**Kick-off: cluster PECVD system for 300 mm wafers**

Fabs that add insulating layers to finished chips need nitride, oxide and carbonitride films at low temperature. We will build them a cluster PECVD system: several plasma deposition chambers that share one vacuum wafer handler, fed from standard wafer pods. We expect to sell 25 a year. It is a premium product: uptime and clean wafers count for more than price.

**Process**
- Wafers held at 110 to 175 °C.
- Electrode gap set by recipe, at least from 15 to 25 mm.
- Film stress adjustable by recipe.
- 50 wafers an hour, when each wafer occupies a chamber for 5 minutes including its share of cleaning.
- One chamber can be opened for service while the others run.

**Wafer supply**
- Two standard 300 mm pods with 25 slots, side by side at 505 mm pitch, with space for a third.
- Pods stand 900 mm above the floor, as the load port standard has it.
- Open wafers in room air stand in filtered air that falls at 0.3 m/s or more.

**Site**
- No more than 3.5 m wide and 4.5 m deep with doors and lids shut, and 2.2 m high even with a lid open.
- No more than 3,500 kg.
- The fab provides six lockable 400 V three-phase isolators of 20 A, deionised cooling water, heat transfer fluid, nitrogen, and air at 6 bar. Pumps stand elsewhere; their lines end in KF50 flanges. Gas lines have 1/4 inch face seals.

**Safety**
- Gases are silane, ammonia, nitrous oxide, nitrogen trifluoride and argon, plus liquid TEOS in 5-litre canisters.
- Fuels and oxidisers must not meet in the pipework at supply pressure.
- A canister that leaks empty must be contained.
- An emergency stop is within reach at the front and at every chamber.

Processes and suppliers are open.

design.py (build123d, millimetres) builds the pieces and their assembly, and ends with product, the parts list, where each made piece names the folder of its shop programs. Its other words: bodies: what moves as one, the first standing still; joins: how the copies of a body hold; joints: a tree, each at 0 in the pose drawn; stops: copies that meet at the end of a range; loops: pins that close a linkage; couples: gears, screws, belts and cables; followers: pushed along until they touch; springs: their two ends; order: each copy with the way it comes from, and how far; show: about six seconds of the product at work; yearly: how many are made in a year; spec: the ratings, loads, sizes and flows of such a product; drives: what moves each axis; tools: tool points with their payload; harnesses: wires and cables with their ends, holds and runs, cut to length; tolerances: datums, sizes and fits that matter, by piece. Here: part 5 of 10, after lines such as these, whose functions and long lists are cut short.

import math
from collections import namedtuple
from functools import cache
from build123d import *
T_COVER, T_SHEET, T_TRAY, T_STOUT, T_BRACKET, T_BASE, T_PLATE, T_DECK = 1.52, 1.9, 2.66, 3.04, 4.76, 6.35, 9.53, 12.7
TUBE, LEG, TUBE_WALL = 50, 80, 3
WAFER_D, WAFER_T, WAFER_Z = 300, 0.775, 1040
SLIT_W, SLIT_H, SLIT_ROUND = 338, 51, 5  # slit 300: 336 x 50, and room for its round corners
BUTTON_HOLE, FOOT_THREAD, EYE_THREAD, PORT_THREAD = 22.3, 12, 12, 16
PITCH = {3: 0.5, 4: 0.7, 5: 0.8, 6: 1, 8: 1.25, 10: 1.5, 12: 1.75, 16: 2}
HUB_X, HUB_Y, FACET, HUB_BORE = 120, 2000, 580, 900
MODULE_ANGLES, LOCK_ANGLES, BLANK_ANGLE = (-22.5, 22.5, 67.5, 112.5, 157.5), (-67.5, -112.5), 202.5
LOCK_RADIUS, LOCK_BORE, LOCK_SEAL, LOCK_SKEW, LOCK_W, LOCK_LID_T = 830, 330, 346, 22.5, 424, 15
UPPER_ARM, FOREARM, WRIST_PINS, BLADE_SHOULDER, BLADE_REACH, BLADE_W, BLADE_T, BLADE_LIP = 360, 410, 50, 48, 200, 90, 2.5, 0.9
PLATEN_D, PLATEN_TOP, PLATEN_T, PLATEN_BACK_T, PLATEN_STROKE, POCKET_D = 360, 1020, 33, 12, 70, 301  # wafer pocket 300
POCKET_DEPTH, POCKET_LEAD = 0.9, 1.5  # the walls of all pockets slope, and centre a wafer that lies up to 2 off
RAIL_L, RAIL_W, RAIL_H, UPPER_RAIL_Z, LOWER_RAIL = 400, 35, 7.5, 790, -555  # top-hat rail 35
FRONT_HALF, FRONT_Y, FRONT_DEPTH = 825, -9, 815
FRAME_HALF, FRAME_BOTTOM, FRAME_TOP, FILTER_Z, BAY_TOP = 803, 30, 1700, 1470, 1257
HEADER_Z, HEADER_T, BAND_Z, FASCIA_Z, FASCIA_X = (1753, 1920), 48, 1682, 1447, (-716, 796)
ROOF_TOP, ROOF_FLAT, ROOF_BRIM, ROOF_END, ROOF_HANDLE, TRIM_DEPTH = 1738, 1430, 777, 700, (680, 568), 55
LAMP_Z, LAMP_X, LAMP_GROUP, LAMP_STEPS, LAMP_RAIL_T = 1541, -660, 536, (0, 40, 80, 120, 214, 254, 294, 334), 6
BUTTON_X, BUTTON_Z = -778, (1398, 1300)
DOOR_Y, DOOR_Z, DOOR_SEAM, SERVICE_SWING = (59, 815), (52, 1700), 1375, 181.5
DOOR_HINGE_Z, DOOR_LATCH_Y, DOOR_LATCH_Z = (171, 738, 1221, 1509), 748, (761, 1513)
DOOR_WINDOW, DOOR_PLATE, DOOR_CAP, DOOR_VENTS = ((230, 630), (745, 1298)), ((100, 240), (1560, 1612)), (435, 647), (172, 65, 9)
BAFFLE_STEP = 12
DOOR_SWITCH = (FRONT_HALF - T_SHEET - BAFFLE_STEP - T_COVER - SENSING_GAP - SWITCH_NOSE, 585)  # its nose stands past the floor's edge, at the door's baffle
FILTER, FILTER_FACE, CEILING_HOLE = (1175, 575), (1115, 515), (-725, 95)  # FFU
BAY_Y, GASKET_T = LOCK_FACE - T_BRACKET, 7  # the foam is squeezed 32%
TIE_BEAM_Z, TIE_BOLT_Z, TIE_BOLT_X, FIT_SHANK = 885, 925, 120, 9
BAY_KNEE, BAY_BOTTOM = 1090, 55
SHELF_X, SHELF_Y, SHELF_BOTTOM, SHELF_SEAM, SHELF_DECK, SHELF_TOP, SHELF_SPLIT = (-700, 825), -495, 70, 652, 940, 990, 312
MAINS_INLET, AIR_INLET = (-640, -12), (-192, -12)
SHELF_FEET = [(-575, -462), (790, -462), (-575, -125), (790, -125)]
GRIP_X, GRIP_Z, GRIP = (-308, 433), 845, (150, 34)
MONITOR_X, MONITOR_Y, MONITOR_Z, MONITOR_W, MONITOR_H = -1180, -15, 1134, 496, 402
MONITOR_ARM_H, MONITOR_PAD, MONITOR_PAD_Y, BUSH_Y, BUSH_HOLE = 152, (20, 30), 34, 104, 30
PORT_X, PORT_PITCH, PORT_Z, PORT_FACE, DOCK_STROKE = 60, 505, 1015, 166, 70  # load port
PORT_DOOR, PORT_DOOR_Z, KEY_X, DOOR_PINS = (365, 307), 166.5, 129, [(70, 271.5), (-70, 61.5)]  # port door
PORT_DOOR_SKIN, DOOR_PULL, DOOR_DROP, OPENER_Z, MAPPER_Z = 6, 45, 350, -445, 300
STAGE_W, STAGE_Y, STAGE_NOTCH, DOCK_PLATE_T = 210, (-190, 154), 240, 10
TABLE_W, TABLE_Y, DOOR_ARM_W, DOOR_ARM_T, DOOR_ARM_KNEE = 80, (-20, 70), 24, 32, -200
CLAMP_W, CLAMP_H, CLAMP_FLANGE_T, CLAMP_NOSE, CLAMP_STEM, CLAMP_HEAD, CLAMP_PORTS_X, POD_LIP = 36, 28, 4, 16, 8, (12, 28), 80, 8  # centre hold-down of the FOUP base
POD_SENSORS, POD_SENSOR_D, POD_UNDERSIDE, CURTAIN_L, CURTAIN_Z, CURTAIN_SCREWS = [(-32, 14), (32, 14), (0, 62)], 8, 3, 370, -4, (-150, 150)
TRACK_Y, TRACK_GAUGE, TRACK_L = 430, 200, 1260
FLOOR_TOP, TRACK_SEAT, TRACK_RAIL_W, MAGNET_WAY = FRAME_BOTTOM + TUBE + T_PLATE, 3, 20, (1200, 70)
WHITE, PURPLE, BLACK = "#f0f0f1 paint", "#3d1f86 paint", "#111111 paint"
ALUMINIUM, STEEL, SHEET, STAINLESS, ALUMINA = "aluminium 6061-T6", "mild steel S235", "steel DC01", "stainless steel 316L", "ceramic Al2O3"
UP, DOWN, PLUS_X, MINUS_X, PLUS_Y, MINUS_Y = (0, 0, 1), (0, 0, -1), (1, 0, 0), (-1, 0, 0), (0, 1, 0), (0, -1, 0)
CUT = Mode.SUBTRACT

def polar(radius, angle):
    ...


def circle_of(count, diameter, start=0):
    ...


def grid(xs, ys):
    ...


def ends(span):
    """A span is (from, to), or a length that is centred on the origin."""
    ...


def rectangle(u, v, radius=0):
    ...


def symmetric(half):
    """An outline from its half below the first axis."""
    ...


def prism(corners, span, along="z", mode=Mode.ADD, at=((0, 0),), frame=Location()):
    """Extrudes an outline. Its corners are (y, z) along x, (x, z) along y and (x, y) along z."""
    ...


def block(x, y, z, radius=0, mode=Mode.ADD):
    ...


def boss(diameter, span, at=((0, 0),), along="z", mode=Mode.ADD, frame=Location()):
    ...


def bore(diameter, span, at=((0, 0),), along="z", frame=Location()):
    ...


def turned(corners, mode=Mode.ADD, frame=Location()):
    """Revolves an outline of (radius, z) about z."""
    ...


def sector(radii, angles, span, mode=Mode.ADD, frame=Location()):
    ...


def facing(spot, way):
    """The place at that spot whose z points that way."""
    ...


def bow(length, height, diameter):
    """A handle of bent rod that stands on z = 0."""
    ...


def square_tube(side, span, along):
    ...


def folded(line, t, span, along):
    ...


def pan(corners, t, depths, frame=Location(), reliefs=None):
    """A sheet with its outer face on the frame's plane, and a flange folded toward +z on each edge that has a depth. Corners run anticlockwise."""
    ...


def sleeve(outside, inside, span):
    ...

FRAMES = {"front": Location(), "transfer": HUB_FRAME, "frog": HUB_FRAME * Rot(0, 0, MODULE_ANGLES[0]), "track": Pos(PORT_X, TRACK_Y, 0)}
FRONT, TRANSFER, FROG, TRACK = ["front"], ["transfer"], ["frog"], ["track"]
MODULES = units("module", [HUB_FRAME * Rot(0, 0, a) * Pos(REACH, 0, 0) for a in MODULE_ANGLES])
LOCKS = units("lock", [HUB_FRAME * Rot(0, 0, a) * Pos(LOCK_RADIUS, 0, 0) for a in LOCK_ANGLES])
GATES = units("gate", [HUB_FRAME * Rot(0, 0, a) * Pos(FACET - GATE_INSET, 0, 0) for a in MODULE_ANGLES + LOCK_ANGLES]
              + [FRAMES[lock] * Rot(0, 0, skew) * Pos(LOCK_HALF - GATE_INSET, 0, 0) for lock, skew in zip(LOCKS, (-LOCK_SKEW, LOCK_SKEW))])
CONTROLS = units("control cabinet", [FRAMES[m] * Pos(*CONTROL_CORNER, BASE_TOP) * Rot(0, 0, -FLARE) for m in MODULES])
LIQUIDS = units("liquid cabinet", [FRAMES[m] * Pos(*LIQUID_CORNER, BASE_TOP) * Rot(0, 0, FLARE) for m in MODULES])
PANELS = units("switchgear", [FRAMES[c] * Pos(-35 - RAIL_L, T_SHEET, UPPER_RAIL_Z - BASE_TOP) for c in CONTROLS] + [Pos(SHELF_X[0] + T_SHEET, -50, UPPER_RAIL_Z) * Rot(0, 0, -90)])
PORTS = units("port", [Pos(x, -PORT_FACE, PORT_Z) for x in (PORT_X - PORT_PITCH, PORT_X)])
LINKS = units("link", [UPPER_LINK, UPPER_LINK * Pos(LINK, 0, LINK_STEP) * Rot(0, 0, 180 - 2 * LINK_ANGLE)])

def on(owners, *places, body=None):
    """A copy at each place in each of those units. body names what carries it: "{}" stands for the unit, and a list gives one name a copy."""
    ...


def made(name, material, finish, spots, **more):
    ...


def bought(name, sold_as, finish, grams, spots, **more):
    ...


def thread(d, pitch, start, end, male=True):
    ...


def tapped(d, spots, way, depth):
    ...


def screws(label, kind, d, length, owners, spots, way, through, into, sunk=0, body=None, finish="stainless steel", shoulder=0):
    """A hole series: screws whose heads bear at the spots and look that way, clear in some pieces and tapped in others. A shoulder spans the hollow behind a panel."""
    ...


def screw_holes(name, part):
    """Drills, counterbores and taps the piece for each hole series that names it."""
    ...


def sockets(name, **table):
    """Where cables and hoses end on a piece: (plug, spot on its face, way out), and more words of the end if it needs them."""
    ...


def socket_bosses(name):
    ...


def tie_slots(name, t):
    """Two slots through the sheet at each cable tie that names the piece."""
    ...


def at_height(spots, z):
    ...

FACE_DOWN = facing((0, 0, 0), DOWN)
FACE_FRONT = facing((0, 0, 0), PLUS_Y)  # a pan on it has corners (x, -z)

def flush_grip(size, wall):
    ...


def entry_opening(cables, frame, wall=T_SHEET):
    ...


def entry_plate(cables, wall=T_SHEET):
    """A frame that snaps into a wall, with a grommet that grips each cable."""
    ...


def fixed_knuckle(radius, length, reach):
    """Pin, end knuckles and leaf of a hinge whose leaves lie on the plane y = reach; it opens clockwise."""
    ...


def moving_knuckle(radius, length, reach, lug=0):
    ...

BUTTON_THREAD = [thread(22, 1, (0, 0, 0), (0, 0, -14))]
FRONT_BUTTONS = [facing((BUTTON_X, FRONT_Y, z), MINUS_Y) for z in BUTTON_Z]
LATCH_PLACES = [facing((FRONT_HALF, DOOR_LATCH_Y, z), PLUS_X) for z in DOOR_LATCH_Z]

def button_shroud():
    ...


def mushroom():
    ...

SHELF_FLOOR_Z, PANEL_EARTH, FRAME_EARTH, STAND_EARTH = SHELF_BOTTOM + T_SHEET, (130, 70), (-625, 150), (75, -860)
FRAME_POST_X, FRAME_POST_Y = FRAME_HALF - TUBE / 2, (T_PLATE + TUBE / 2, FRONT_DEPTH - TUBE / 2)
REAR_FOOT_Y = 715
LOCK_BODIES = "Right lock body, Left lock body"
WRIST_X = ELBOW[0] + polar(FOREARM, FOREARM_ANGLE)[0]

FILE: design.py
def fork(root, shoulder, centre, width):
    """A blade with a notch between its tines. The wafer lies between a shoulder and a lip on each tine."""
    tip = [(centre + math.sqrt((POCKET_D / 2 + POCKET_LEAD + 2) ** 2 - y ** 2), -y, 2) for y in (width / 2, 20)]
    for start, span in (((root, -width / 2, 8), (-BLADE_T, 0)), ((shoulder, -width / 2), (0, BLADE_LIP))):
        prism(symmetric([start, *tip, (centre - 30, -20, 19)]), span)
    turned([(0, 0), (POCKET_D / 2, 0), (POCKET_D / 2 + POCKET_LEAD, BLADE_LIP), (0, BLADE_LIP)], CUT, Pos(centre, 0))  # wafer pocket 300


@made("Vacuum blade", ALUMINA, "white ceramic", on(FROG, Pos(WRIST_X, 0, WAFER_Z), body="wrist"))
def make_vacuum_blade():
    with BuildPart() as part:
        fork(28, BLADE_SHOULDER, BLADE_REACH, BLADE_W)
        screw_holes("Vacuum blade", part)
    return part.part


# ================================================================ front end: frame
POSTS = grid((-FRAME_POST_X, FRAME_POST_X), FRAME_POST_Y)
LOW_BEAM, FILTER_BEAM, TOP_BEAM = FRAME_BOTTOM + TUBE / 2, FILTER_Z - TUBE / 2, FRAME_TOP - TUBE / 2
FRAME_MIDDLE, FACE_DEPTH = sum(FRAME_POST_Y) / 2, T_PLATE - FRONT_Y
CROSS_BEAMS = (grid(FRAME_POST_Y[:1], (LOW_BEAM, FILTER_BEAM, TOP_BEAM)) + grid(FRAME_POST_Y[1:], (LOW_BEAM, BAY_TOP, TOP_BEAM))
               + [(TRACK_Y + y, LOW_BEAM) for y in ends(TRACK_GAUGE)] + [(FRAME_MIDDLE + y, FILTER_BEAM) for y in ends(FILTER[1])])


@made("Button post", STEEL, WHITE, on(FRONT, Pos(*POSTS[0], FRAME_BOTTOM)))
def make_button_post():
    with BuildPart() as part:
        square_tube(TUBE, (0, FRAME_TOP - FRAME_BOTTOM), "z")
        bore(25, TUBE, [(0, z - FRAME_BOTTOM) for z in BUTTON_Z], "y")
        screw_holes("Button post", part)
    return part.part


@made("Frame post", STEEL, WHITE, on(FRONT, *[Pos(*s, FRAME_BOTTOM) for s in POSTS[1:]]))
def make_frame_post():
    with BuildPart() as part:
        square_tube(TUBE, (0, FRAME_TOP - FRAME_BOTTOM), "z")
    return part.part


@made("Post plug", STEEL, WHITE, on(FRONT, *[Pos(*s, FRAME_BOTTOM) for s in POSTS[::2]]))
def make_post_plug():
    with BuildPart() as part:
        block(TUBE - 2 * TUBE_WALL - 0.1, TUBE - 2 * TUBE_WALL - 0.1, (0, T_DECK), TUBE_WALL)
        bore(FOOT_THREAD, (0, T_DECK))
    return part.part


@made("Cross beam", STEEL, WHITE, on(FRONT, *[Pos(0, y, z) for y, z in CROSS_BEAMS]))
def make_cross_beam():
    with BuildPart() as part:
        square_tube(TUBE, 2 * (FRAME_HALF - TUBE), "x")
        screw_holes("Cross beam", part)
    return part.part


@made("Side beam", STEEL, WHITE, on(FRONT, *[Pos(x, FRAME_MIDDLE, z) for x, z in grid((-FRAME_POST_X, FRAME_POST_X), (LOW_BEAM, FILTER_BEAM, TOP_BEAM))]))
def make_side_beam():
    with BuildPart() as part:
        square_tube(TUBE, FRAME_POST_Y[1] - FRAME_POST_Y[0] - TUBE, "y")
        bore(FOOT_THREAD + 1, TUBE, [(0, REAR_FOOT_Y - FRAME_MIDDLE)])
        screw_holes("Side beam", part)
    return part.part


# The seats of both rails and the magnet way are milled in one setting after welding; the front rail lies against the wall of its seat, the rear one is set from it.
TRACK_SEATS = [((-TRACK_GAUGE - TRACK_RAIL_W) / 2, (TRACK_RAIL_W - TRACK_GAUGE) / 2 + 4), ends(MAGNET_WAY[1] + 2), ((TRACK_GAUGE - TRACK_RAIL_W) / 2 - 2, (TRACK_GAUGE + TRACK_RAIL_W) / 2 + 2)]


@made("Front floor", STEEL, WHITE, on(FRONT, Pos(0, FRAME_MIDDLE, FLOOR_TOP - T_PLATE)))
def make_front_floor():
    with BuildPart() as part:
        block(2 * FRAME_HALF - 10, 700, (0, T_PLATE), 5)
        prism(rectangle(10, 130, 4), (0, T_PLATE), mode=CUT, at=grid(range(-700, 701, 50), (-235, 250)))  # the clean air leaves here
        for seat in TRACK_SEATS:
            block(tuple(PORT_X + x for x in ends(TRACK_L + 30)), tuple(TRACK_Y - FRAME_MIDDLE + y for y in seat), (T_PLATE - TRACK_SEAT, T_PLATE), 8, CUT)
        bore(FOOT_THREAD, (0, T_PLATE), grid((-FRAME_POST_X, FRAME_POST_X), [REAR_FOOT_Y - FRAME_MIDDLE]))
        bore(8, (0, T_PLATE), [(PORT_X + x, TRACK_Y + y - FRAME_MIDDLE) for x, y in BUFFERS])
        bore(8, (0, T_PLATE), [(DOOR_SWITCH[0], DOOR_SWITCH[1] - FRAME_MIDDLE)])
        bore(6, (0, T_PLATE), [(FRAME_EARTH[0], FRAME_EARTH[1] - FRAME_MIDDLE)])
        tie_slots("Front floor", T_PLATE)
        screw_holes("Front floor", part)
    return part.part


@made("Filter deck", SHEET, WHITE, on(FRONT, Pos(0, 0, FILTER_Z)))
def make_filter_deck():  # the ceiling of the clean space, from wall to wall: air enters only through the filter
    posts = (FRAME_POST_Y[0] + TUBE / 2 + 0.5, FRAME_POST_Y[1] - TUBE / 2 - 0.5)
    with BuildPart() as part:
        folded([(FRAME_POST_Y[0], 0), (FRONT_DEPTH - 0.5, 0), (FRONT_DEPTH - 0.5, 20)], T_COVER, 2 * (FRAME_HALF - TUBE) - 1, "x")
        block(2 * FRAME_HALF, posts, (0, T_COVER))
        block(2 * (FRONT_HALF - T_SHEET) - 3, (posts[0] + 6, posts[1]), (0, T_COVER))
        block((FRAME_HALF, FRONT_HALF), (posts[0], DOOR_Y[0] + 28), (0, T_COVER), mode=CUT)  # the door's edge swings here
        prism(rectangle(*FILTER_FACE, 5), (0, T_COVER), mode=CUT, at=[(PORT_X, FRAME_MIDDLE)])
        bore(26, (0, T_COVER), [CEILING_HOLE])
    return part.part


sockets("Fan filter unit", power=("M17 4", (-FILTER[0] / 2, -120, 120), MINUS_X))


@bought("Fan filter unit", "fan filter unit 1175 x 575, 230 V 180 W, U15 filter, gasket all round its rim", "aluminium", 26000, on(FRONT, Pos(PORT_X, FRAME_MIDDLE, FILTER_Z + T_COVER)))
def make_fan_filter_unit():  # FFU
    with BuildPart() as part:
        block(*FILTER, (0, 215))
        block(*FILTER_FACE, (0, 4), mode=CUT)
        sleeve(380, 350, (215, 235))
        socket_bosses("Fan filter unit")
    return part.part


# ================================================================ front end: front wall
BLANK_X, OPENING_Z = PORT_X + PORT_PITCH, PORT_Z + PORT_DOOR_Z
BAY_CABLES = {"field supply": 6, "field bus": 6, "left arm": 9, "right arm": 9, "stand earth": 4.2}
FRONT_CABLES = {"frame earth": 4.2, "forcer": 9, "column": 9, "arm": 4.3, **BAY_CABLES, "door switch": 5, "fan": 7, "video": 6, "monitor": 6, "signals": 4.5, "stop": 5, "stop loop": 6.5}
BAY_CABLES |= {"stop loop": FRONT_CABLES["stop loop"]}
FRONT_ENTRY, BAY_ENTRY = Plane((-580, 0, 280), x_dir=UP, z_dir=MINUS_Y).location, facing((HUB_X + 10, BAY_Y, 300), PLUS_Y)
DOCK_PLUGS_Y, CLAMP_PLUGS_Y, DROP_PLUGS_Z = 50, -DOCK_STROKE / 2, 30
screws("port plate screws", "Cap", 6, 8, FRONT, [(x, 6, z) for x, z in grid((-660, 60, 720), (LOW_BEAM - 12, FILTER_BEAM - 12))], MINUS_Y, "Port plate", "Cross beam", sunk=6, finish="blackened steel")
screws("port blank screws", "Button", 5, 12, FRONT, [(BLANK_X + x, -T_BRACKET, OPENING_Z + z) for x, z in grid((-110, 0, 110), (-167, 167)) + grid((-198, 198), (-96, 0, 96))], MINUS_Y, "Port blank", "Port plate")
screws("left trim screws", "Button", 5, 25, FRONT, [(BUTTON_X + x, FRONT_Y, z) for x, z in ((-14, 1658), (14, 1658), (0, 120))], MINUS_Y, "Left trim", "Button post", shoulder=FACE_DEPTH)
screws("header screws", "Button", 4, 8, FRONT, at_height(grid((-650, 0, 650), [27]), HEADER_Z[0] - T_SHEET), DOWN, "Header band", "Header")


@made("Port plate", ALUMINIUM, BLACK, on(FRONT, Pos(PORT_X, 0, OPENING_Z)))
def make_port_plate():
    with BuildPart() as part:
        block(tuple(x - PORT_X for x in FASCIA_X), (0, T_PLATE), (FRAME_BOTTOM - OPENING_Z, FASCIA_Z - OPENING_Z))
        places = (-PORT_PITCH, 0, PORT_PITCH)  # the third is blanked
        prism(rectangle(PORT_DOOR[0] + 6, PORT_DOOR[1] + 6, 10), (0, T_PLATE), "y", CUT, grid(places, [0]))
        bore(44, (0, T_PLATE), grid(places, [OPENER_Z + DROP_PLUGS_Z - PORT_DOOR_Z]), "y")  # for the openers' plugs
        bore(5, (0, T_PLATE), [(port + x, CURTAIN_Z - PORT_DOOR_Z) for port, x in grid(places, CURTAIN_SCREWS)], "y")
        bore(6, (0, T_PLATE), [(PORT_PITCH, z - PORT_DOOR_Z) for z in (OPENER_Z + 72, OPENER_Z - DOOR_DROP - 72)], "y")  # for a third drop cylinder
        entry_opening(FRONT_CABLES, Pos(-PORT_X, 0, -OPENING_Z) * FRONT_ENTRY, T_PLATE)
        tie_slots("Port plate", T_PLATE)  # strain relief of the mains cable
        screw_holes("Port plate", part)
    return part.part


@bought("Front entry", "snap-in cable entry plate with 16 gripping grommets, for thick walls", "light grey plastic", 130, on(FRONT, FRONT_ENTRY), material="PA6")
def make_front_entry():
    with BuildPart() as part:
        entry_plate(FRONT_CABLES, T_PLATE)
    return part.part


@made("Port blank", ALUMINIUM, BLACK, on(FRONT, Pos(BLANK_X, 0, OPENING_Z)))
def make_port_blank():
    with BuildPart() as part:
        prism(rectangle(420, 356, 14), (-T_BRACKET, 0), "y")
        screw_holes("Port blank", part)
    return part.part


TRIM_H = BAND_Z - 1 - FRAME_BOTTOM


@made("Left trim", SHEET, WHITE, on(FRONT, Pos(-FRONT_HALF, 0, FRAME_BOTTOM)))
def make_left_trim():
    width = FASCIA_X[0] - 2 + FRONT_HALF
    with BuildPart() as part:
        folded([(FRONT_HALF - FRAME_HALF - 0.5, TRIM_DEPTH), (0, TRIM_DEPTH), (0, FRONT_Y), (width, FRONT_Y), (width, T_PLATE)], T_SHEET, (0, TRIM_H), "z")
        bore(BUTTON_HOLE, (FRONT_Y, 0), [(BUTTON_X + FRONT_HALF, z - FRAME_BOTTOM) for z in BUTTON_Z], "y")
        prism(rectangle((TRIM_DEPTH - 2.5 * T_SHEET, TRIM_DEPTH), MONITOR_ARM_H + 12), (0, width), "x", CUT, [(0, MONITOR_Z - FRAME_BOTTOM)])  # passes the monitor's pad
        screw_holes("Left trim", part)
    return part.part


@made("Right trim", SHEET, WHITE, on(FRONT, Pos(FRONT_HALF, 0, FRAME_BOTTOM)))
def make_right_trim():
    edge = FASCIA_X[1] + 1 - FRONT_HALF
    with BuildPart() as part:
        folded([(edge, T_PLATE), (edge, FRONT_Y), (0, FRONT_Y), (0, TRIM_DEPTH), (FRAME_HALF - FRONT_HALF, TRIM_DEPTH)], T_SHEET, (0, TRIM_H), "z")
    return part.part


@bought("Reset shroud", "guard ring 76 for a 22 mm push button", "black plastic", 25, on(FRONT, FRONT_BUTTONS[1]))
def make_reset_shroud():
    with BuildPart() as part:
        button_shroud()
    return part.part


@bought("Reset button", "mushroom push button 22 mm, 24 V", "#d9c21a plastic", 60, on(FRONT, FRONT_BUTTONS[1]), threads=BUTTON_THREAD)
def make_reset_button():
    with BuildPart() as part:
        mushroom()
    return part.part


LAMPS = [LAMP_X + LAMP_GROUP * group + step for group in range(3) for step in LAMP_STEPS]
screws("lamp rail screws", "Button", 4, 5, FRONT, [(x, FRONT_Y + T_COVER, LAMP_Z) for x in (LAMP_X + 167 + LAMP_GROUP * k for k in range(3))], PLUS_Y, "Fascia", "Lamp rail")


@made("Fascia", SHEET, WHITE, on(FRONT, Pos(0, FRONT_Y, LAMP_Z)))
def make_fascia():
    with BuildPart() as part:
        pan(rectangle(FASCIA_X, (LAMP_Z - BAND_Z + 1, LAMP_Z - FASCIA_Z - 0.5)), T_COVER, [FACE_DEPTH] * 4, FACE_FRONT)
        bore(24, (0, T_COVER), grid(LAMPS, [0]), "y")
        screw_holes("Fascia", part)
    return part.part


@made("Lamp rail", ALUMINIUM, "#c4c6cb paint", on(FRONT, Pos(0, FRONT_Y, LAMP_Z)))
def make_lamp_rail():
    with BuildPart() as part:
        block((FASCIA_X[0] + 6, FASCIA_X[1] - 5), (-LAMP_RAIL_T, 0), 48)
        bore(22, (-LAMP_RAIL_T, 0), grid(LAMPS, [0]), "y")
        prism(rectangle(132, 5, 2.4), (-LAMP_RAIL_T, 2 - LAMP_RAIL_T), "y", CUT, grid([LAMP_X + 432 + LAMP_GROUP * k for k in range(2)], (-15, -5, 5, 15)))
        screw_holes("Lamp rail", part)
    return part.part


def pilot_lamp(name, colour, finish, steps):
    spots = [facing((x, FRONT_Y - LAMP_RAIL_T, LAMP_Z), MINUS_Y) for k, x in enumerate(LAMPS) if k % len(LAMP_STEPS) in steps]
    sockets(name, **{port: ("ferrule", (x, 0, -22), DOWN, {"pitch": 4, "row": UP}) for port, x in (("line", -5), ("onward", 5))})
    return bought(name, f"addressed pilot lamp 22 mm {colour} 24 V 0.5 W", finish, 22, on(FRONT, *spots), threads=BUTTON_THREAD)


def lamp_body():
    turned([(0, -22), (10, -22), (10, -14), (11, -14), (11, 0), (15.5, 0), (15.5, 7, 4), (0, 9)])


@pilot_lamp("Green lamp", "green", "#0f2a26 plastic", [0])
def make_green_lamp():
    with BuildPart() as part:
        lamp_body()
    return part.part


@pilot_lamp("Blue lamp", "blue", "#151c9c plastic", [1, 5])
def make_blue_lamp():
    with BuildPart() as part:
        lamp_body()
    return part.part


@pilot_lamp("Red lamp", "red", "#f4561c plastic", [2, 7])
def make_red_lamp():
    with BuildPart() as part:
        lamp_body()
    return part.part


@pilot_lamp("Amber lamp", "amber", "#fba626 plastic", [3, 4, 6])
def make_amber_lamp():
    with BuildPart() as part:
        lamp_body()
    return part.part


@made("Header band", SHEET, WHITE, on(FRONT, Pos(0, FRONT_Y, HEADER_Z[0])))
def make_header_band():
    with BuildPart() as part:
        pan(rectangle(2 * FRONT_HALF, (0, HEADER_Z[0] - BAND_Z - 1)), T_SHEET, [HEADER_T, HEADER_T, FACE_DEPTH, HEADER_T], FACE_FRONT)
        screw_holes("Header band", part)
    return part.part


@made("Header", SHEET, PURPLE, on(FRONT, Pos(0, FRONT_Y, HEADER_Z[1])))
def make_header():
    with BuildPart() as part:
        pan(rectangle(2 * FRONT_HALF, (0, HEADER_Z[1] - HEADER_Z[0])), T_SHEET, [HEADER_T] * 4, FACE_FRONT)
        screw_holes("Header", part)
    return part.part


@made("Header back", SHEET, PURPLE, on(FRONT, Pos(0, FRONT_Y + HEADER_T, HEADER_Z[0])))
def make_header_back():
    with BuildPart() as part:
        block(2 * FRONT_HALF, (0, T_COVER), (0, HEADER_Z[1] - HEADER_Z[0]))
    return part.part


# ================================================================ front end: roof, walls and rear bay
BAY_WALL = FRONT_DEPTH + T_COVER
LOCK_X = [HUB_X + polar(LOCK_RADIUS, a)[0] for a in LOCK_ANGLES]
screws("roof screws", "Button", 5, 12, FRONT, at_height(grid((-790, 790), (FRAME_MIDDLE - 250, FRAME_MIDDLE + 250)), FRAME_TOP + T_COVER), UP, "Roof", "Side beam")
screws("left wall screws", "Button", 5, 30, FRONT, [(-FRONT_HALF, FRAME_MIDDLE + y, z) for y, z in grid((-220, 220), (LOW_BEAM + 10, TOP_BEAM + 10))], MINUS_X, "Left wall", "Side beam", shoulder=FRONT_HALF - FRAME_HALF)
screws("rear wall screws", "Button", 5, 12, FRONT, [(x, BAY_WALL, z) for x, z in grid((-560, 560), (BAY_TOP + 13, TOP_BEAM + 13))], PLUS_Y, "Rear wall", "Cross beam")
screws("bay screws", "Button", 5, 12, FRONT, [(x, BAY_WALL, z) for x, z in grid((-500, 500), (LOW_BEAM - 12, BAY_TOP - 12))], PLUS_Y, "Rear bay", "Cross beam")


@made("Roof", SHEET, WHITE, on(FRONT, Pos(0, 0, FRAME_TOP)))
def make_roof():
    rise = ROOF_TOP - FRAME_TOP
    with BuildPart() as part:
        folded([(FRAME_HALF, T_COVER), (ROOF_BRIM, T_COVER), (ROOF_FLAT / 2, rise), (-ROOF_FLAT / 2, rise), (-ROOF_BRIM, T_COVER), (-FRAME_HALF, T_COVER)], T_COVER, (FRONT_Y + HEADER_T + 4, ROOF_END), "y")
        prism(rectangle(10, 170, 4), (0, rise), mode=CUT, at=grid(range(-320, 321, 20), (220, 410)))  # air inlet
        bore(170, (0, rise), grid((-470, 470), ROOF_HANDLE[1:]))
        bore(25, (0, rise), grid((-620, 620), [ROOF_HANDLE[1] + y for y in ends(195)]))
        screw_holes("Roof", part)
    return part.part


@made("Roof handle", "stainless steel 304", "stainless steel", on(FRONT, *[Pos(side * ROOF_HANDLE[0], ROOF_HANDLE[1], ROOF_TOP) * Rot(0, 0, 90) for side in (-1, 1)]))
def make_roof_handle():
    with BuildPart() as part:
        bow(170, 58, 12)
    return part.part


@made("Left wall", SHEET, WHITE, on(FRONT, Pos(-FRONT_HALF, 0, 0)))
def make_left_wall():
    with BuildPart() as part:
        pan(rectangle(DOOR_Y, DOOR_Z), T_COVER, [FRONT_HALF - FRAME_HALF] * 4, facing((0, 0, 0), PLUS_X))
        bore(BUSH_HOLE, (0, T_COVER), [(BUSH_Y, MONITOR_Z)], "x")
        screw_holes("Left wall", part)
    return part.part


@bought("Cable bush", "snap-in cable bush for a 30 mm hole, bore 26", "black plastic", 3, on(FRONT, facing((-FRONT_HALF, BUSH_Y, MONITOR_Z), MINUS_X)), material="PA6")
def make_cable_bush():  # for the monitor's cables
    hole = BUSH_HOLE / 2
    with BuildPart() as part:
        turned([(hole - 1.3, -8), (hole - 0.4, -8), (hole + 0.5, -T_COVER), (hole - 0.1, -T_COVER), (hole - 0.1, 0), (hole + 2, 0), (hole + 2, 2), (13, 2, 1), (13, 0), (hole - 1.3, 0)])
    return part.part


@made("Rear wall", SHEET, WHITE, on(FRONT, Pos(0, FRONT_DEPTH, BAY_TOP)))
def make_rear_wall():
    ledge, ridge = FRAME_TOP + 2 * T_COVER - BAY_TOP, ROOF_TOP - BAY_TOP
    gable = ROOF_END + T_COVER + 0.5 - FRONT_DEPTH
    with BuildPart() as part:
        folded([(T_COVER, 1), (T_COVER, ledge), (gable, ledge), (gable, ridge)], T_COVER, 2 * FRAME_HALF, "x")
        corner = [(FRAME_HALF, ledge - T_COVER), (FRAME_HALF, ridge), (ROOF_FLAT / 2, ridge), (ROOF_BRIM - 10, ledge + 4), (ROOF_BRIM - 10, ledge - T_COVER)]
        for side in (-1, 1):
            prism([(side * x, z) for x, z in corner], (gable - T_COVER, gable + T_COVER), "y", CUT)
        screw_holes("Rear wall", part)
    return part.part


BAY_SECTION = [(T_COVER, BAY_BOTTOM), (BAY_Y - FRONT_DEPTH, BAY_BOTTOM), (BAY_Y - FRONT_DEPTH, BAY_KNEE), (T_COVER, BAY_TOP - 24)]


TIE_FACE, TIE_BEAM_L = BAY_Y - T_COVER - T_BRACKET, 2 * (FRAME_HALF - TUBE)
FIT_BOLTS, TIE_SCREWS = ([(x + way * math.copysign(TIE_BOLT_X, x - HUB_X), TIE_BOLT_Z) for x in LOCK_X] for way in (-1, 1))
screws("tie screws", "Cap", 8, 25, FRONT, [(x, TIE_FACE, z) for x, z in TIE_SCREWS], MINUS_Y, "Tie beam, Rear bay, Tie spacer", LOCK_BODIES)


@made("Tie beam", STEEL, WHITE, on(FRONT, Pos(0, 0, TIE_BEAM_Z)))
def make_tie_beam():  # welded between the rear posts, it ties the frame to both locks just under the wafer's way
    front, rear, bend, level = FRONT_DEPTH - TUBE + 8, BAY_Y - T_COVER, 1.5 * T_BRACKET, TIE_BOLT_Z - TIE_BEAM_Z
    with BuildPart() as part:
        folded([(front, 40), (front, 0, bend), (rear, 0, bend), (rear, level + 20)], T_BRACKET, TIE_BEAM_L, "x")
        prism(rectangle(150, 110, 20), (0, T_BRACKET), mode=CUT, at=grid(range(-600, 601, 200), [(front + rear) / 2]))  # the clean air falls through
        bore(FIT_SHANK, (TIE_FACE, rear), [(FIT_BOLTS[0][0], level)], "y")
        prism(rectangle(FIT_SHANK + 3, FIT_SHANK, 3), (TIE_FACE, rear), "y", CUT, [(FIT_BOLTS[1][0], level)])
        screw_holes("Tie beam", part)
    return part.part


@made("Tie spacer", STEEL, WHITE, on(FRONT, Pos(0, BAY_Y, TIE_BOLT_Z)))
def make_tie_spacer():  # it sets the gasket's squeeze
    with BuildPart() as part:
        prism(rectangle((TIE_SCREWS[1][0] - 20, TIE_SCREWS[0][0] + 20), 40, 5), (0, T_BRACKET), "y")
        bore(FIT_SHANK + 4, (0, T_BRACKET), [(x, 0) for x, _ in FIT_BOLTS], "y")
        screw_holes("Tie spacer", part)
    return part.part


@bought("Fit bolt", "hexagon fit bolt DIN 609 M8 x 28, shank 9 k6", "stainless steel", 19, on(FRONT, *[facing((x, TIE_FACE, z), MINUS_Y) for x, z in FIT_BOLTS]), threads=[thread(8, PITCH[8], (0, 0, -15.5), (0, 0, -28))])
def make_fit_bolt():  # one in a reamed hole and one in a slot locate the front end on the locks
    with BuildPart() as part:
        prism(circle_of(6, 15), (0, 5.3))
        turned([(0, -28), (4, -28), (4, -15.5), (FIT_SHANK / 2, -14.5), (FIT_SHANK / 2, 0), (0, 0)])
    return part.part


@made("Rear bay", SHEET, WHITE, on(FRONT, Pos(0, FRONT_DEPTH, 0)))
def make_rear_bay():
    with BuildPart() as part:
        folded([(T_COVER, FRAME_BOTTOM + 2), *[(*corner, 4) for corner in BAY_SECTION], (T_COVER, BAY_TOP)], T_COVER, 2 * (FRONT_HALF - T_COVER), "x")
        prism(rectangle(SLIT_W + 10, SLIT_H + 10, 10), (100, 200), "y", CUT, grid(LOCK_X, [WAFER_Z]))
        bore(FIT_SHANK + 4, (100, 200), FIT_BOLTS, "y")
        entry_opening(BAY_CABLES, Pos(0, -FRONT_DEPTH) * BAY_ENTRY, T_COVER)
        tie_slots("Rear bay", T_COVER)
        screw_holes("Rear bay", part)
    return part.part


@bought("Bay entry", "snap-in cable entry plate with 6 gripping grommets", "light grey plastic", 45, on(FRONT, BAY_ENTRY), material="PA6")
def make_bay_entry():
    with BuildPart() as part:
        entry_plate(BAY_CABLES, T_COVER)
    return part.part


@bought("Lock gasket", "self-adhesive foam gasket 1015 x 93 x 7, with two slits", "black rubber", 50, on(FRONT, Pos(HUB_X, BAY_Y, WAFER_Z)), material="foam")
def make_lock_gasket():
    right, left = (x - HUB_X for x in LOCK_X)
    with BuildPart() as part:
        prism(rectangle(right - left + SLIT_W + 42, SLIT_H + 42, 16), (0, GASKET_T), "y")
        prism(rectangle(SLIT_W + 12, SLIT_H + 12, 10), (0, GASKET_T), "y", CUT, [(left, 0), (right, 0)])
    return part.part


@made("Bay end", SHEET, WHITE, on(FRONT, *[Pos(side * (FRONT_HALF - T_COVER / 2), FRONT_DEPTH, 0) for side in (-1, 1)]))
def make_bay_end():
    with BuildPart() as part:
        prism(BAY_SECTION, T_COVER, "x")
    return part.part


# ================================================================ front end: service door
SERVICE, DOOR_PLACE, DOOR_SKIN = "service door", Pos(FRONT_HALF, 0, 0), (-T_SHEET, 0)
DOOR_PIVOT, DOOR_HINGE, DOOR_LATCH = (FRONT_HALF + 7.5, DOOR_Y[0] - 2), "weld-on torque hinge 66", "quarter-turn latch with 80 mm spindle, stops and friction brake"
LATCH_REACH, LATCH_TURN, LATCH_LUG = FRONT_HALF - FRAME_HALF + TUBE, 90, 40


def door_leaf(low, high):
    pan(rectangle(DOOR_Y, (-high, -low)), T_SHEET, [FRONT_HALF - FRAME_HALF] * 4, facing((0, 0, 0), MINUS_X))
    bore(22, DOOR_SKIN, [(DOOR_LATCH_Y, z) for z in DOOR_LATCH_Z if low < z < high], "x")


@made("Service door", SHEET, WHITE, on(FRONT, DOOR_PLACE, body=SERVICE))
def make_service_door():
    first, pitch, count = DOOR_VENTS
    with BuildPart() as part:
        door_leaf(DOOR_Z[0], DOOR_SEAM)
        prism(rectangle(*DOOR_WINDOW, 5), DOOR_SKIN, "x", CUT)
        prism(rectangle(28, (112, 258), 13), DOOR_SKIN, "x", CUT, [(first + pitch * k, 0) for k in range(count)])
        bore(90, DOOR_SKIN, [DOOR_CAP], "x")
    return part.part

@made("Service door head", SHEET, WHITE, on(FRONT, DOOR_PLACE, body=SERVICE))
def make_service_door_head():
    with BuildPart() as part:
        door_leaf(DOOR_SEAM, DOOR_Z[1])
        prism(rectangle(*DOOR_PLATE, 3), DOOR_SKIN, "x", CUT)
    return part.part


def pane_behind(opening):
    (y0, y1), (z0, z1) = opening
    return on(FRONT, facing((FRONT_HALF - T_SHEET, (y0 + y1) / 2, (z0 + z1) / 2), MINUS_X), body=SERVICE)


def pane(opening):
    block(*(high - low + 30 for low, high in opening), (0, 5), 6)


@made("Door window", "acrylic", "#b4b0ad plastic", pane_behind(DOOR_WINDOW))
def make_door_window():
    with BuildPart() as part:
        pane(DOOR_WINDOW)
    return part.part


@made("Gauge window", "acrylic", "#9d9a97 plastic", pane_behind(DOOR_PLATE))
def make_gauge_window():
    with BuildPart() as part:
        pane(DOOR_PLATE)
    return part.part


@made("Door sill", SHEET, "#cfccc8 paint", on(FRONT, Pos(FRAME_HALF, 0, 0)))
def make_door_sill():
    reach = FRONT_HALF - FRAME_HALF - 3
    with BuildPart() as part:
        folded([(reach, 5), (reach, DOOR_Z[0] - 6), (0, DOOR_Z[0] - 6)], T_SHEET, (85, FRONT_DEPTH - 8), "y")
        prism(rectangle(110, (0, 30), 5), (0, reach), "x", CUT, [(REAR_FOOT_Y - 20, 0)])
    return part.part


@made("Vent baffle", SHEET, BLACK, on(FRONT, Pos(FRONT_HALF - T_SHEET, sum(DOOR_Y) / 2, 290), body=SERVICE))
def make_vent_baffle():
    with BuildPart() as part:
        folded([(-BAFFLE_STEP, -215), (-BAFFLE_STEP, -24), (0, -12), (0, 10)], T_COVER, 640, "y")
    return part.part


@made("Door cap", SHEET, WHITE, on(FRONT, facing((FRONT_HALF, *DOOR_CAP), PLUS_X), body=SERVICE))
def make_door_cap():
    with BuildPart() as part:
        boss(115, (0, T_SHEET))
    return part.part


@bought("Door hinge pin leaf", DOOR_HINGE, BLACK, 50, on(FRONT, *[Pos(*DOOR_PIVOT, z) * Rot(0, 0, 90) for z in DOOR_HINGE_Z]), material=STEEL)
def make_door_hinge_pin_leaf():
    with BuildPart() as part:
        fixed_knuckle(6, 66, DOOR_PIVOT[0] - FRONT_HALF)
    return part.part


@bought("Door hinge door leaf", DOOR_HINGE, BLACK, 30, on(FRONT, *[Pos(*DOOR_PIVOT, z) * Rot(0, 0, 90) for z in DOOR_HINGE_Z], body=SERVICE), material=STEEL)
def make_door_hinge_door_leaf():
    with BuildPart() as part:
        moving_knuckle(6, 66, DOOR_PIVOT[0] - FRONT_HALF)
    return part.part


@bought("Latch housing", DOOR_LATCH, "black plastic", 45, on(FRONT, *LATCH_PLACES, body=SERVICE), material="zinc", threads=BUTTON_THREAD)
def make_latch_housing():
    with BuildPart() as part:
        turned([(5.03, 0.1 - LATCH_REACH), (9, 0.1 - LATCH_REACH), (9, -14), (11, -14), (11, 0), (27, 0), (23, 8), (5.03, 8)])
        sector((4, 14), (-LATCH_TURN, LATCH_LUG), (3, 8), CUT)
    return part.part


@bought("Latch knob", DOOR_LATCH, "black plastic", 55, on(FRONT, *LATCH_PLACES, body=["lower latch", "upper latch"]), material="zinc", threads=[thread(8, 1.25, (0, 0, -LATCH_REACH), (0, 0, -LATCH_REACH - 8))])
def make_latch_knob():
    with BuildPart() as part:
        turned([(0, -LATCH_REACH - 8), (4, -LATCH_REACH - 8), (4, -LATCH_REACH), (5, -LATCH_REACH), (5, 8), (17, 8), (17, 12), (0, 12)])
        block(8, 32, (12, 22), 3)
        sector((4, 13.5), (0, LATCH_LUG), (3.5, 8))
    return part.part


@bought("Latch cam", DOOR_LATCH, "zinc steel", 30, on(FRONT, *[place * Pos(0, 0, -LATCH_REACH) for place in LATCH_PLACES], body=["lower latch", "upper latch"]), threads=tapped(8, [(0, 0, 0)], DOWN, 6))
def make_latch_cam():
    with BuildPart() as part:
        block((-9, 38), 18, (-6, 0), 6)
        bore(8, (-6, 0))
    return part.part


# ================================================================ shelf
SHELF_INSIDE, SHELF_REAR = (SHELF_X[0] + T_SHEET, SHELF_X[1] - T_SHEET), FRONT_Y - 1
COVER_H = SHELF_TOP - SHELF_DECK
COVER_SECTION = [(SHELF_REAR, 0), (SHELF_REAR, COVER_H), (SHELF_Y + 28, COVER_H, 28), (SHELF_Y + 8, 0.8)]
NOTCH_EDGES = [x + side * STAGE_NOTCH / 2 for x in (PORT_X - PORT_PITCH, PORT_X) for side in (-1, 1)]
screws("shelf screws", "Cap", 6, 16, FRONT, [(x, T_PLATE, SHELF_DECK - 18) for x in (-660, -190, 310, 740)], PLUS_Y, "Port plate", "Shelf deck")
screws("upper cover screws", "Button", 5, 12, FRONT, [(x, SHELF_Y, 922) for x in (-680, -165, 353, 805)], MINUS_Y, "Upper shelf cover", "Shelf deck")
screws("lower cover screws", "Button", 5, 12, FRONT, at_height(grid((-400, 520), [SHELF_Y + 12]), SHELF_BOTTOM), DOWN, "Lower shelf cover", "Shelf floor")
screws("top cover screws", "Cap", 5, 55, FRONT, at_height(grid((-655, -208, 240, 387, 745), (-422, -30)), SHELF_TOP), UP, "Left top cover, Middle top cover, Narrow top cover, Wide top cover", "Shelf deck", shoulder=COVER_H)


@made("Shelf floor", STEEL, WHITE, on(FRONT, Pos(0, 0, SHELF_FLOOR_Z)))
def make_shelf_floor():
    with BuildPart() as part:
        block(SHELF_INSIDE, (SHELF_Y + 5, SHELF_REAR), (0, T_BASE))
        bore(FOOT_THREAD, (0, T_BASE), SHELF_FEET)
        prism(rectangle(44, 44, 10), (0, T_BASE), mode=CUT, at=[MAINS_INLET, AIR_INLET])
        bore(6, (0, T_BASE), [PANEL_EARTH], frame=Pos(0, 0, -UPPER_RAIL_Z) * FRAMES[PANELS[-1]])
        tie_slots("Shelf floor", T_BASE)
        screw_holes("Shelf floor", part)
    return part.part


@made("Shelf side", SHEET, WHITE, on(FRONT, *[Pos(x, 0, SHELF_DECK) for x in (SHELF_X[0], SHELF_INSIDE[1])]))
def make_shelf_side():
    bottom = SHELF_BOTTOM - SHELF_DECK
    with BuildPart() as part:
        prism([(SHELF_Y + T_SHEET, bottom), (SHELF_REAR, bottom), *COVER_SECTION[1:3], (SHELF_Y + T_SHEET, -14)], (0, T_SHEET), "x")
    return part.part


@made("Shelf deck", SHEET, WHITE, on(FRONT, Pos(0, 0, SHELF_DECK)))
def make_shelf_deck():
    ports = grid((PORT_X - PORT_PITCH, PORT_X, BLANK_X), [-PORT_FACE])
    with BuildPart() as part:
        pan(rectangle(SHELF_INSIDE, (0, -SHELF_Y - T_SHEET)), T_TRAY, [34] * 4, FACE_DOWN)
        block((FASCIA_X[1], FRONT_HALF), (SHELF_REAR, 0), (-34, 0), mode=CUT)  # clears the corner trim
        bore(70, (-5, 0), [(x, y + DOCK_PLUGS_Y) for x, y in ports])  # for the dock slides' plugs
        bore(50, (-5, 0), [(x, y + CLAMP_PLUGS_Y) for x, y in ports])
        bore(6, (-5, 0), [(BLANK_X - 52, -PORT_FACE - 100), (BLANK_X + 52, -PORT_FACE + 70)])  # for a third dock slide
        prism(rectangle(36, DOCK_STROKE + 60, 12), (-5, 0), mode=CUT, at=[(x + CLAMP_PORTS_X, y + CLAMP_PLUGS_Y) for x, y in ports])  # the pod clamps' lines travel here
        screw_holes("Shelf deck", part)
    return part.part


def shelf_cover(bottom, top, flanges):
    """A front cover with flanges at its top and bottom edges, and lips that bear on the shelf's sides."""
    pan(rectangle((SHELF_INSIDE[0] + 2, SHELF_INSIDE[1] - 2), (-top, -bottom)), T_SHEET, [flanges[0], 0, flanges[1], 0], FACE_FRONT)
    block(SHELF_X, (0, T_SHEET), (bottom + 3 * T_SHEET, top - 3 * T_SHEET * bool(flanges[0])))


@made("Lower shelf cover", SHEET, WHITE, on(FRONT, Pos(0, SHELF_Y, SHELF_SEAM)))
def make_lower_shelf_cover():
    with BuildPart() as part:
        shelf_cover(SHELF_BOTTOM - SHELF_SEAM, -1.5, (30, 20))
        screw_holes("Lower shelf cover", part)
    return part.part


@made("Upper shelf cover", SHEET, WHITE, on(FRONT, Pos(0, SHELF_Y, SHELF_SEAM)))
def make_upper_shelf_cover():
    with BuildPart() as part:
        shelf_cover(1.5, SHELF_DECK - 8 - SHELF_SEAM, (0, 30))
        prism(rectangle(*GRIP, 3), (0, T_SHEET), "y", CUT, grid(GRIP_X, [GRIP_Z - SHELF_SEAM]))
        screw_holes("Upper shelf cover", part)
    return part.part


@bought("Shelf grip", "snap-in flush grip 150 x 34", "black plastic", 35, on(FRONT, *[facing((x, SHELF_Y, GRIP_Z), MINUS_Y) for x in GRIP_X]), material="ABS")
def make_shelf_grip():
    with BuildPart() as part:
        flush_grip(GRIP, T_SHEET)
    return part.part


ON_DECK = on(FRONT, Pos(0, 0, SHELF_DECK))


@made("Left top cover", SHEET, WHITE, ON_DECK)
def make_left_top_cover():
    with BuildPart() as part:
        folded(COVER_SECTION, T_SHEET, (SHELF_INSIDE[0] + 0.5, NOTCH_EDGES[0] - T_SHEET / 2), "x")
        screw_holes("Left top cover", part)
    return part.part


@made("Middle top cover", SHEET, WHITE, ON_DECK)
def make_middle_top_cover():
    with BuildPart() as part:
        folded(COVER_SECTION, T_SHEET, (NOTCH_EDGES[1] + T_SHEET / 2, NOTCH_EDGES[2] - T_SHEET / 2), "x")
        screw_holes("Middle top cover", part)
    return part.part


@made("Narrow top cover", SHEET, WHITE, ON_DECK)
def make_narrow_top_cover():
    with BuildPart() as part:
        folded(COVER_SECTION, T_SHEET, (NOTCH_EDGES[3] + T_SHEET / 2, SHELF_SPLIT - 1.5), "x")
        screw_holes("Narrow top cover", part)
    return part.part


@made("Wide top cover", SHEET, WHITE, ON_DECK)
def make_wide_top_cover():
    with BuildPart() as part:
        folded(COVER_SECTION, T_SHEET, (SHELF_SPLIT + 1.5, SHELF_INSIDE[1] - 0.5), "x")
        block(tuple(BLANK_X + x for x in ends(STAGE_NOTCH)), (STAGE_Y[0] - PORT_FACE - 15, 0), (-1, COVER_H + 1), mode=CUT)  # notch for a third stage
        screw_holes("Wide top cover", part)
    return part.part


screws("stage blank screws", "Button", 4, 8, FRONT, at_height(grid([BLANK_X + x for x in ends(STAGE_NOTCH + 16)], (-350, -40)), SHELF_TOP + T_SHEET), UP, "Stage blank", "Wide top cover")


@made("Stage blank", SHEET, WHITE, on(FRONT, Pos(BLANK_X, 0, SHELF_TOP)))
def make_stage_blank():  # closes the notch until a third port is fitted
    with BuildPart() as part:
        block(STAGE_NOTCH + 30, (STAGE_Y[0] - PORT_FACE - 30, SHELF_REAR - 1), (0, T_SHEET), 5)
        screw_holes("Stage blank", part)
    return part.part


@made("Cover cheek", SHEET, WHITE, on(FRONT, *[Pos(x, 0, SHELF_DECK) for x in NOTCH_EDGES]))
def make_cover_cheek():
    with BuildPart() as part:
        prism([*COVER_SECTION[:3], (COVER_SECTION[3][0], 0)], T_SHEET, "x")
    return part.part


screws("computer screws", "Cap", 6, 10, FRONT, at_height(grid((108, 532), [-250]), SHELF_FLOOR_Z + T_BASE + 3), UP, "System computer", "Shelf floor")
sockets("System computer", **{name: (plug, (-200, 140 - 36 * k, 40), MINUS_X) for k, (name, plug) in enumerate(
    {"forcer": "M17 9", "column": "M17 9", "arm": "M17 17", "left arm": "M17 9", "right arm": "M17 9", "video": "HDMI", "power": "M17 4", "network": "M12 4"}.items())})


@bought("System computer", "industrial computer, 230 V 1200 W, with the servo drives of 48 V on a feed of their own", "dark grey paint", 16000, on(FRONT, Pos(320, -250, SHELF_FLOOR_Z + T_BASE)))
def make_system_computer():
    with BuildPart() as part:
        block(400, 340, (0, 265), 4)
        block(448, 340, (0, 3))
        socket_bosses("System computer")
        screw_holes("System computer", part)
    return part.part


# ================================================================ monitor and tray
VESA, TRAY_Z, ARM_BACK = grid((-50, 50), (-50, 50)), 895, MONITOR_Y + T_BASE  # VESA 100
screws("monitor screws", "Button", 4, 12, FRONT, [(MONITOR_X + x, ARM_BACK, MONITOR_Z + z) for x, z in VESA], PLUS_Y, "Monitor arm", "Monitor")
screws("tray screws", "Button", 6, 12, FRONT, [(MONITOR_X + x, MONITOR_Y - T_BRACKET, TRAY_Z + 12) for x in (-45, 45)], MINUS_Y, "Keyboard tray", "Monitor arm")
screws("monitor arm screws", "Button", 6, 12, FRONT, [(-872, MONITOR_Y, MONITOR_Z + z) for z in (-56, 56)], MINUS_Y, "Monitor arm", "Monitor bracket")
screws("monitor bracket screws", "Cap", 8, 20, FRONT, [(-FRONT_HALF - T_BASE, MONITOR_PAD_Y, MONITOR_Z + z) for z in (-56, 56)], MINUS_X, "Monitor bracket, Left trim", "Monitor pad", finish="blackened steel")


@made("Monitor pad", STEEL, WHITE, on(FRONT, Pos(-FRAME_HALF - MONITOR_PAD[0] / 2, MONITOR_PAD_Y, MONITOR_Z)))
def make_monitor_pad():  # fills the hollow between trim and post, so that the frame carries the monitor
    with BuildPart() as part:
        block(*MONITOR_PAD, MONITOR_ARM_H)
        screw_holes("Monitor pad", part)
    return part.part


@made("Monitor bracket", STEEL, BLACK, on(FRONT, Pos(-FRONT_HALF, ARM_BACK, MONITOR_Z)))
def make_monitor_bracket():
    with BuildPart() as part:
        folded([(-70, 0), (0, 0, 1.5 * T_BASE), (0, 60)], T_BASE, MONITOR_ARM_H, "z")
        screw_holes("Monitor bracket", part)
    return part.part


@made("Monitor arm", STEEL, BLACK, on(FRONT, Pos(MONITOR_X, MONITOR_Y, MONITOR_Z)))
def make_monitor_arm():
    root, foot, half = -FRONT_HALF - 12 - MONITOR_X, TRAY_Z - 16 - MONITOR_Z, MONITOR_ARM_H / 2
    with BuildPart() as part:
        prism([(-62, foot, 5), (62, foot, 5), (62, -half, 8), (root, -half, 3), (root, half, 3), (-62, half, 8)], (0, T_BASE), "y")
        screw_holes("Monitor arm", part)
    return part.part


@made("Keyboard tray", "aluminium 5052-H32", BLACK, on(FRONT, Pos(MONITOR_X, MONITOR_Y, TRAY_Z)))
def make_keyboard_tray():
    with BuildPart() as part:
        folded([(-240, -64), (0, -22, 1.5 * T_BRACKET), (0, 24)], T_BRACKET, 400, "x")
        screw_holes("Keyboard tray", part)
    return part.part


MONITOR, SCREEN = "touch monitor 24 inch, 24 V 30 W, VESA 100", (MONITOR_W - 44, (44 - MONITOR_H / 2, MONITOR_H / 2 - 24))
sockets("Monitor", video=("HDMI", (80, 0, -100), PLUS_Y), power=("M12 power 4", (115, 0, -100), PLUS_Y))


@bought("Monitor", MONITOR, "black plastic", 4200, on(FRONT, Pos(MONITOR_X, MONITOR_Y, MONITOR_Z)), threads=tapped(4, [(x, 0, z) for x, z in VESA], MINUS_Y, 10))
def make_monitor():
    with BuildPart() as part:
        prism(rectangle(MONITOR_W, MONITOR_H, 5), (-45, -22), "y")
        prism(rectangle(340, 280, 30), (-22, 0), "y")
        prism(rectangle(*SCREEN), (-45, -41), "y", CUT)
        bore(4, (-10, 0), VESA, "y")
        socket_bosses("Monitor")
    return part.part


@bought("Monitor screen", MONITOR, "#3558d8 plastic", 800, on(FRONT, Pos(MONITOR_X, MONITOR_Y, MONITOR_Z)))
def make_monitor_screen():
    with BuildPart() as part:
        prism(rectangle(*SCREEN), (-43, -41), "y")
    return part.part


# ================================================================ load ports
DOCK, CLAMP, DROP, OPENER, DECK_LEVEL, STAGE_TOP = "{} dock", "{} clamp", "{} drop", "{} door", SHELF_DECK - PORT_Z, -14
ON_BUS = "24 V pilot valves and reed switches on a bus"
DOCK_SLIDE, DROP_CYLINDER = f"air cylinder 20 x 70 with slide table, {ON_BUS}", f"guided rodless air cylinder 32 x 350 with lock, light curtain input, {ON_BUS}"
PULL_CYLINDER, KEY_ACTUATOR = f"guided air cylinder 25 x 45, {ON_BUS}", "air vane actuator 90 degrees with latch key and return spring"
POD_CLAMP = "air rotary clamp cylinder 90 degrees with ramped T head, return spring, 24 V switches for both ends, and three plunger switches for pod present and pod seated"
TABLE_HOLES, STAGE_HOLES, KEYS = [(-25, 48), (25, 48)], [(0, -122), (0, 92)], [(-KEY_X, PORT_DOOR_Z), (KEY_X, PORT_DOOR_Z)]
TABLE_H = -DOCK_PLATE_T - CLAMP_FLANGE_T - DECK_LEVEL
PLATE_BACK, DOOR_BACK = PORT_FACE + T_PLATE, PORT_FACE + 20
SLED_BACK = PLATE_BACK + 52
PULL_BACK, PULL_HOLES = SLED_BACK + 80, (-11, 11)
screws("dock slide screws", "Cap", 6, 16, PORTS, at_height([(-52, -100), (52, 70)], DECK_LEVEL + 10), UP, "Dock slide", "Shelf deck")
screws("stage screws", "Button", 4, 8, PORTS, at_height(STAGE_HOLES, STAGE_TOP), UP, "Stage cover", "Dock slide")
screws("dock plate screws", "Cap", 5, 16, PORTS, at_height(TABLE_HOLES, -6), UP, "Dock plate, Pod clamp", "Dock slide table", sunk=6, body=DOCK)
screws("drop cylinder screws", "Cap", 6, 20, PORTS, [(0, PLATE_BACK + 10, z) for z in (OPENER_Z + 72, OPENER_Z - DOOR_DROP - 72)], PLUS_Y, "Drop cylinder", "Port plate")
screws("pull cylinder screws", "Cap", 6, 16, PORTS, [(x, SLED_BACK + 8, OPENER_Z) for x in (-52, 52)], PLUS_Y, "Pull cylinder", "Drop cylinder sled", body=DROP)
screws("door arm foot screws", "Cap", 6, 25, PORTS, [(0, PULL_BACK + DOOR_ARM_T / 2, OPENER_Z + z) for z in PULL_HOLES], PLUS_Y, "Door arm", "Pull cylinder rod", sunk=DOOR_ARM_T // 2, body=OPENER)
screws("door arm head screws", "Cap", 6, 25, PORTS, [(0, DOOR_BACK + DOOR_ARM_T / 2, z) for z in (28, 68)], PLUS_Y, "Door arm", "Port door", sunk=DOOR_ARM_T // 2, body=OPENER)
sockets("Dock slide", signal=("M12 4", (-11, DOCK_PLUGS_Y - 14, 0), DOWN), air=("fitting", (11, DOCK_PLUGS_Y - 14, 0), DOWN), next=("M8 4", (-11, DOCK_PLUGS_Y + 14, 0), DOWN), onward=("fitting", (11, DOCK_PLUGS_Y + 14, 0), DOWN),
        clamp=("M8 6", (0, CLAMP_PLUGS_Y - 9, 0), DOWN), clamp_air=("fitting", (0, CLAMP_PLUGS_Y + 9, 0), DOWN))
sockets("Pod clamp", lead=("lead", (CLAMP_PORTS_X, -9, -CLAMP_H), DOWN), air=("fitting", (CLAMP_PORTS_X, 9, -CLAMP_H), DOWN))
sockets("Drop cylinder", signal=("M8 4", (-11, 0, DROP_PLUGS_Z), MINUS_Y), air=("fitting", (11, 0, DROP_PLUGS_Z), MINUS_Y), next=("M8 4", (35, 14, -DOOR_DROP - 53), PLUS_X), onward=("fitting", (35, 34, -DOOR_DROP - 53), PLUS_X),
        curtain=("M8 4", (30, 5, 72), PLUS_X))
sockets("Pull cylinder", signal=("M8 4", (42, 34, 10), PLUS_X), air=("fitting", (42, 56, 10), PLUS_X), keys=("fitting", (-42, 50, 10), MINUS_X), mapper=("M8 4", (-42, 30, 10), MINUS_X))
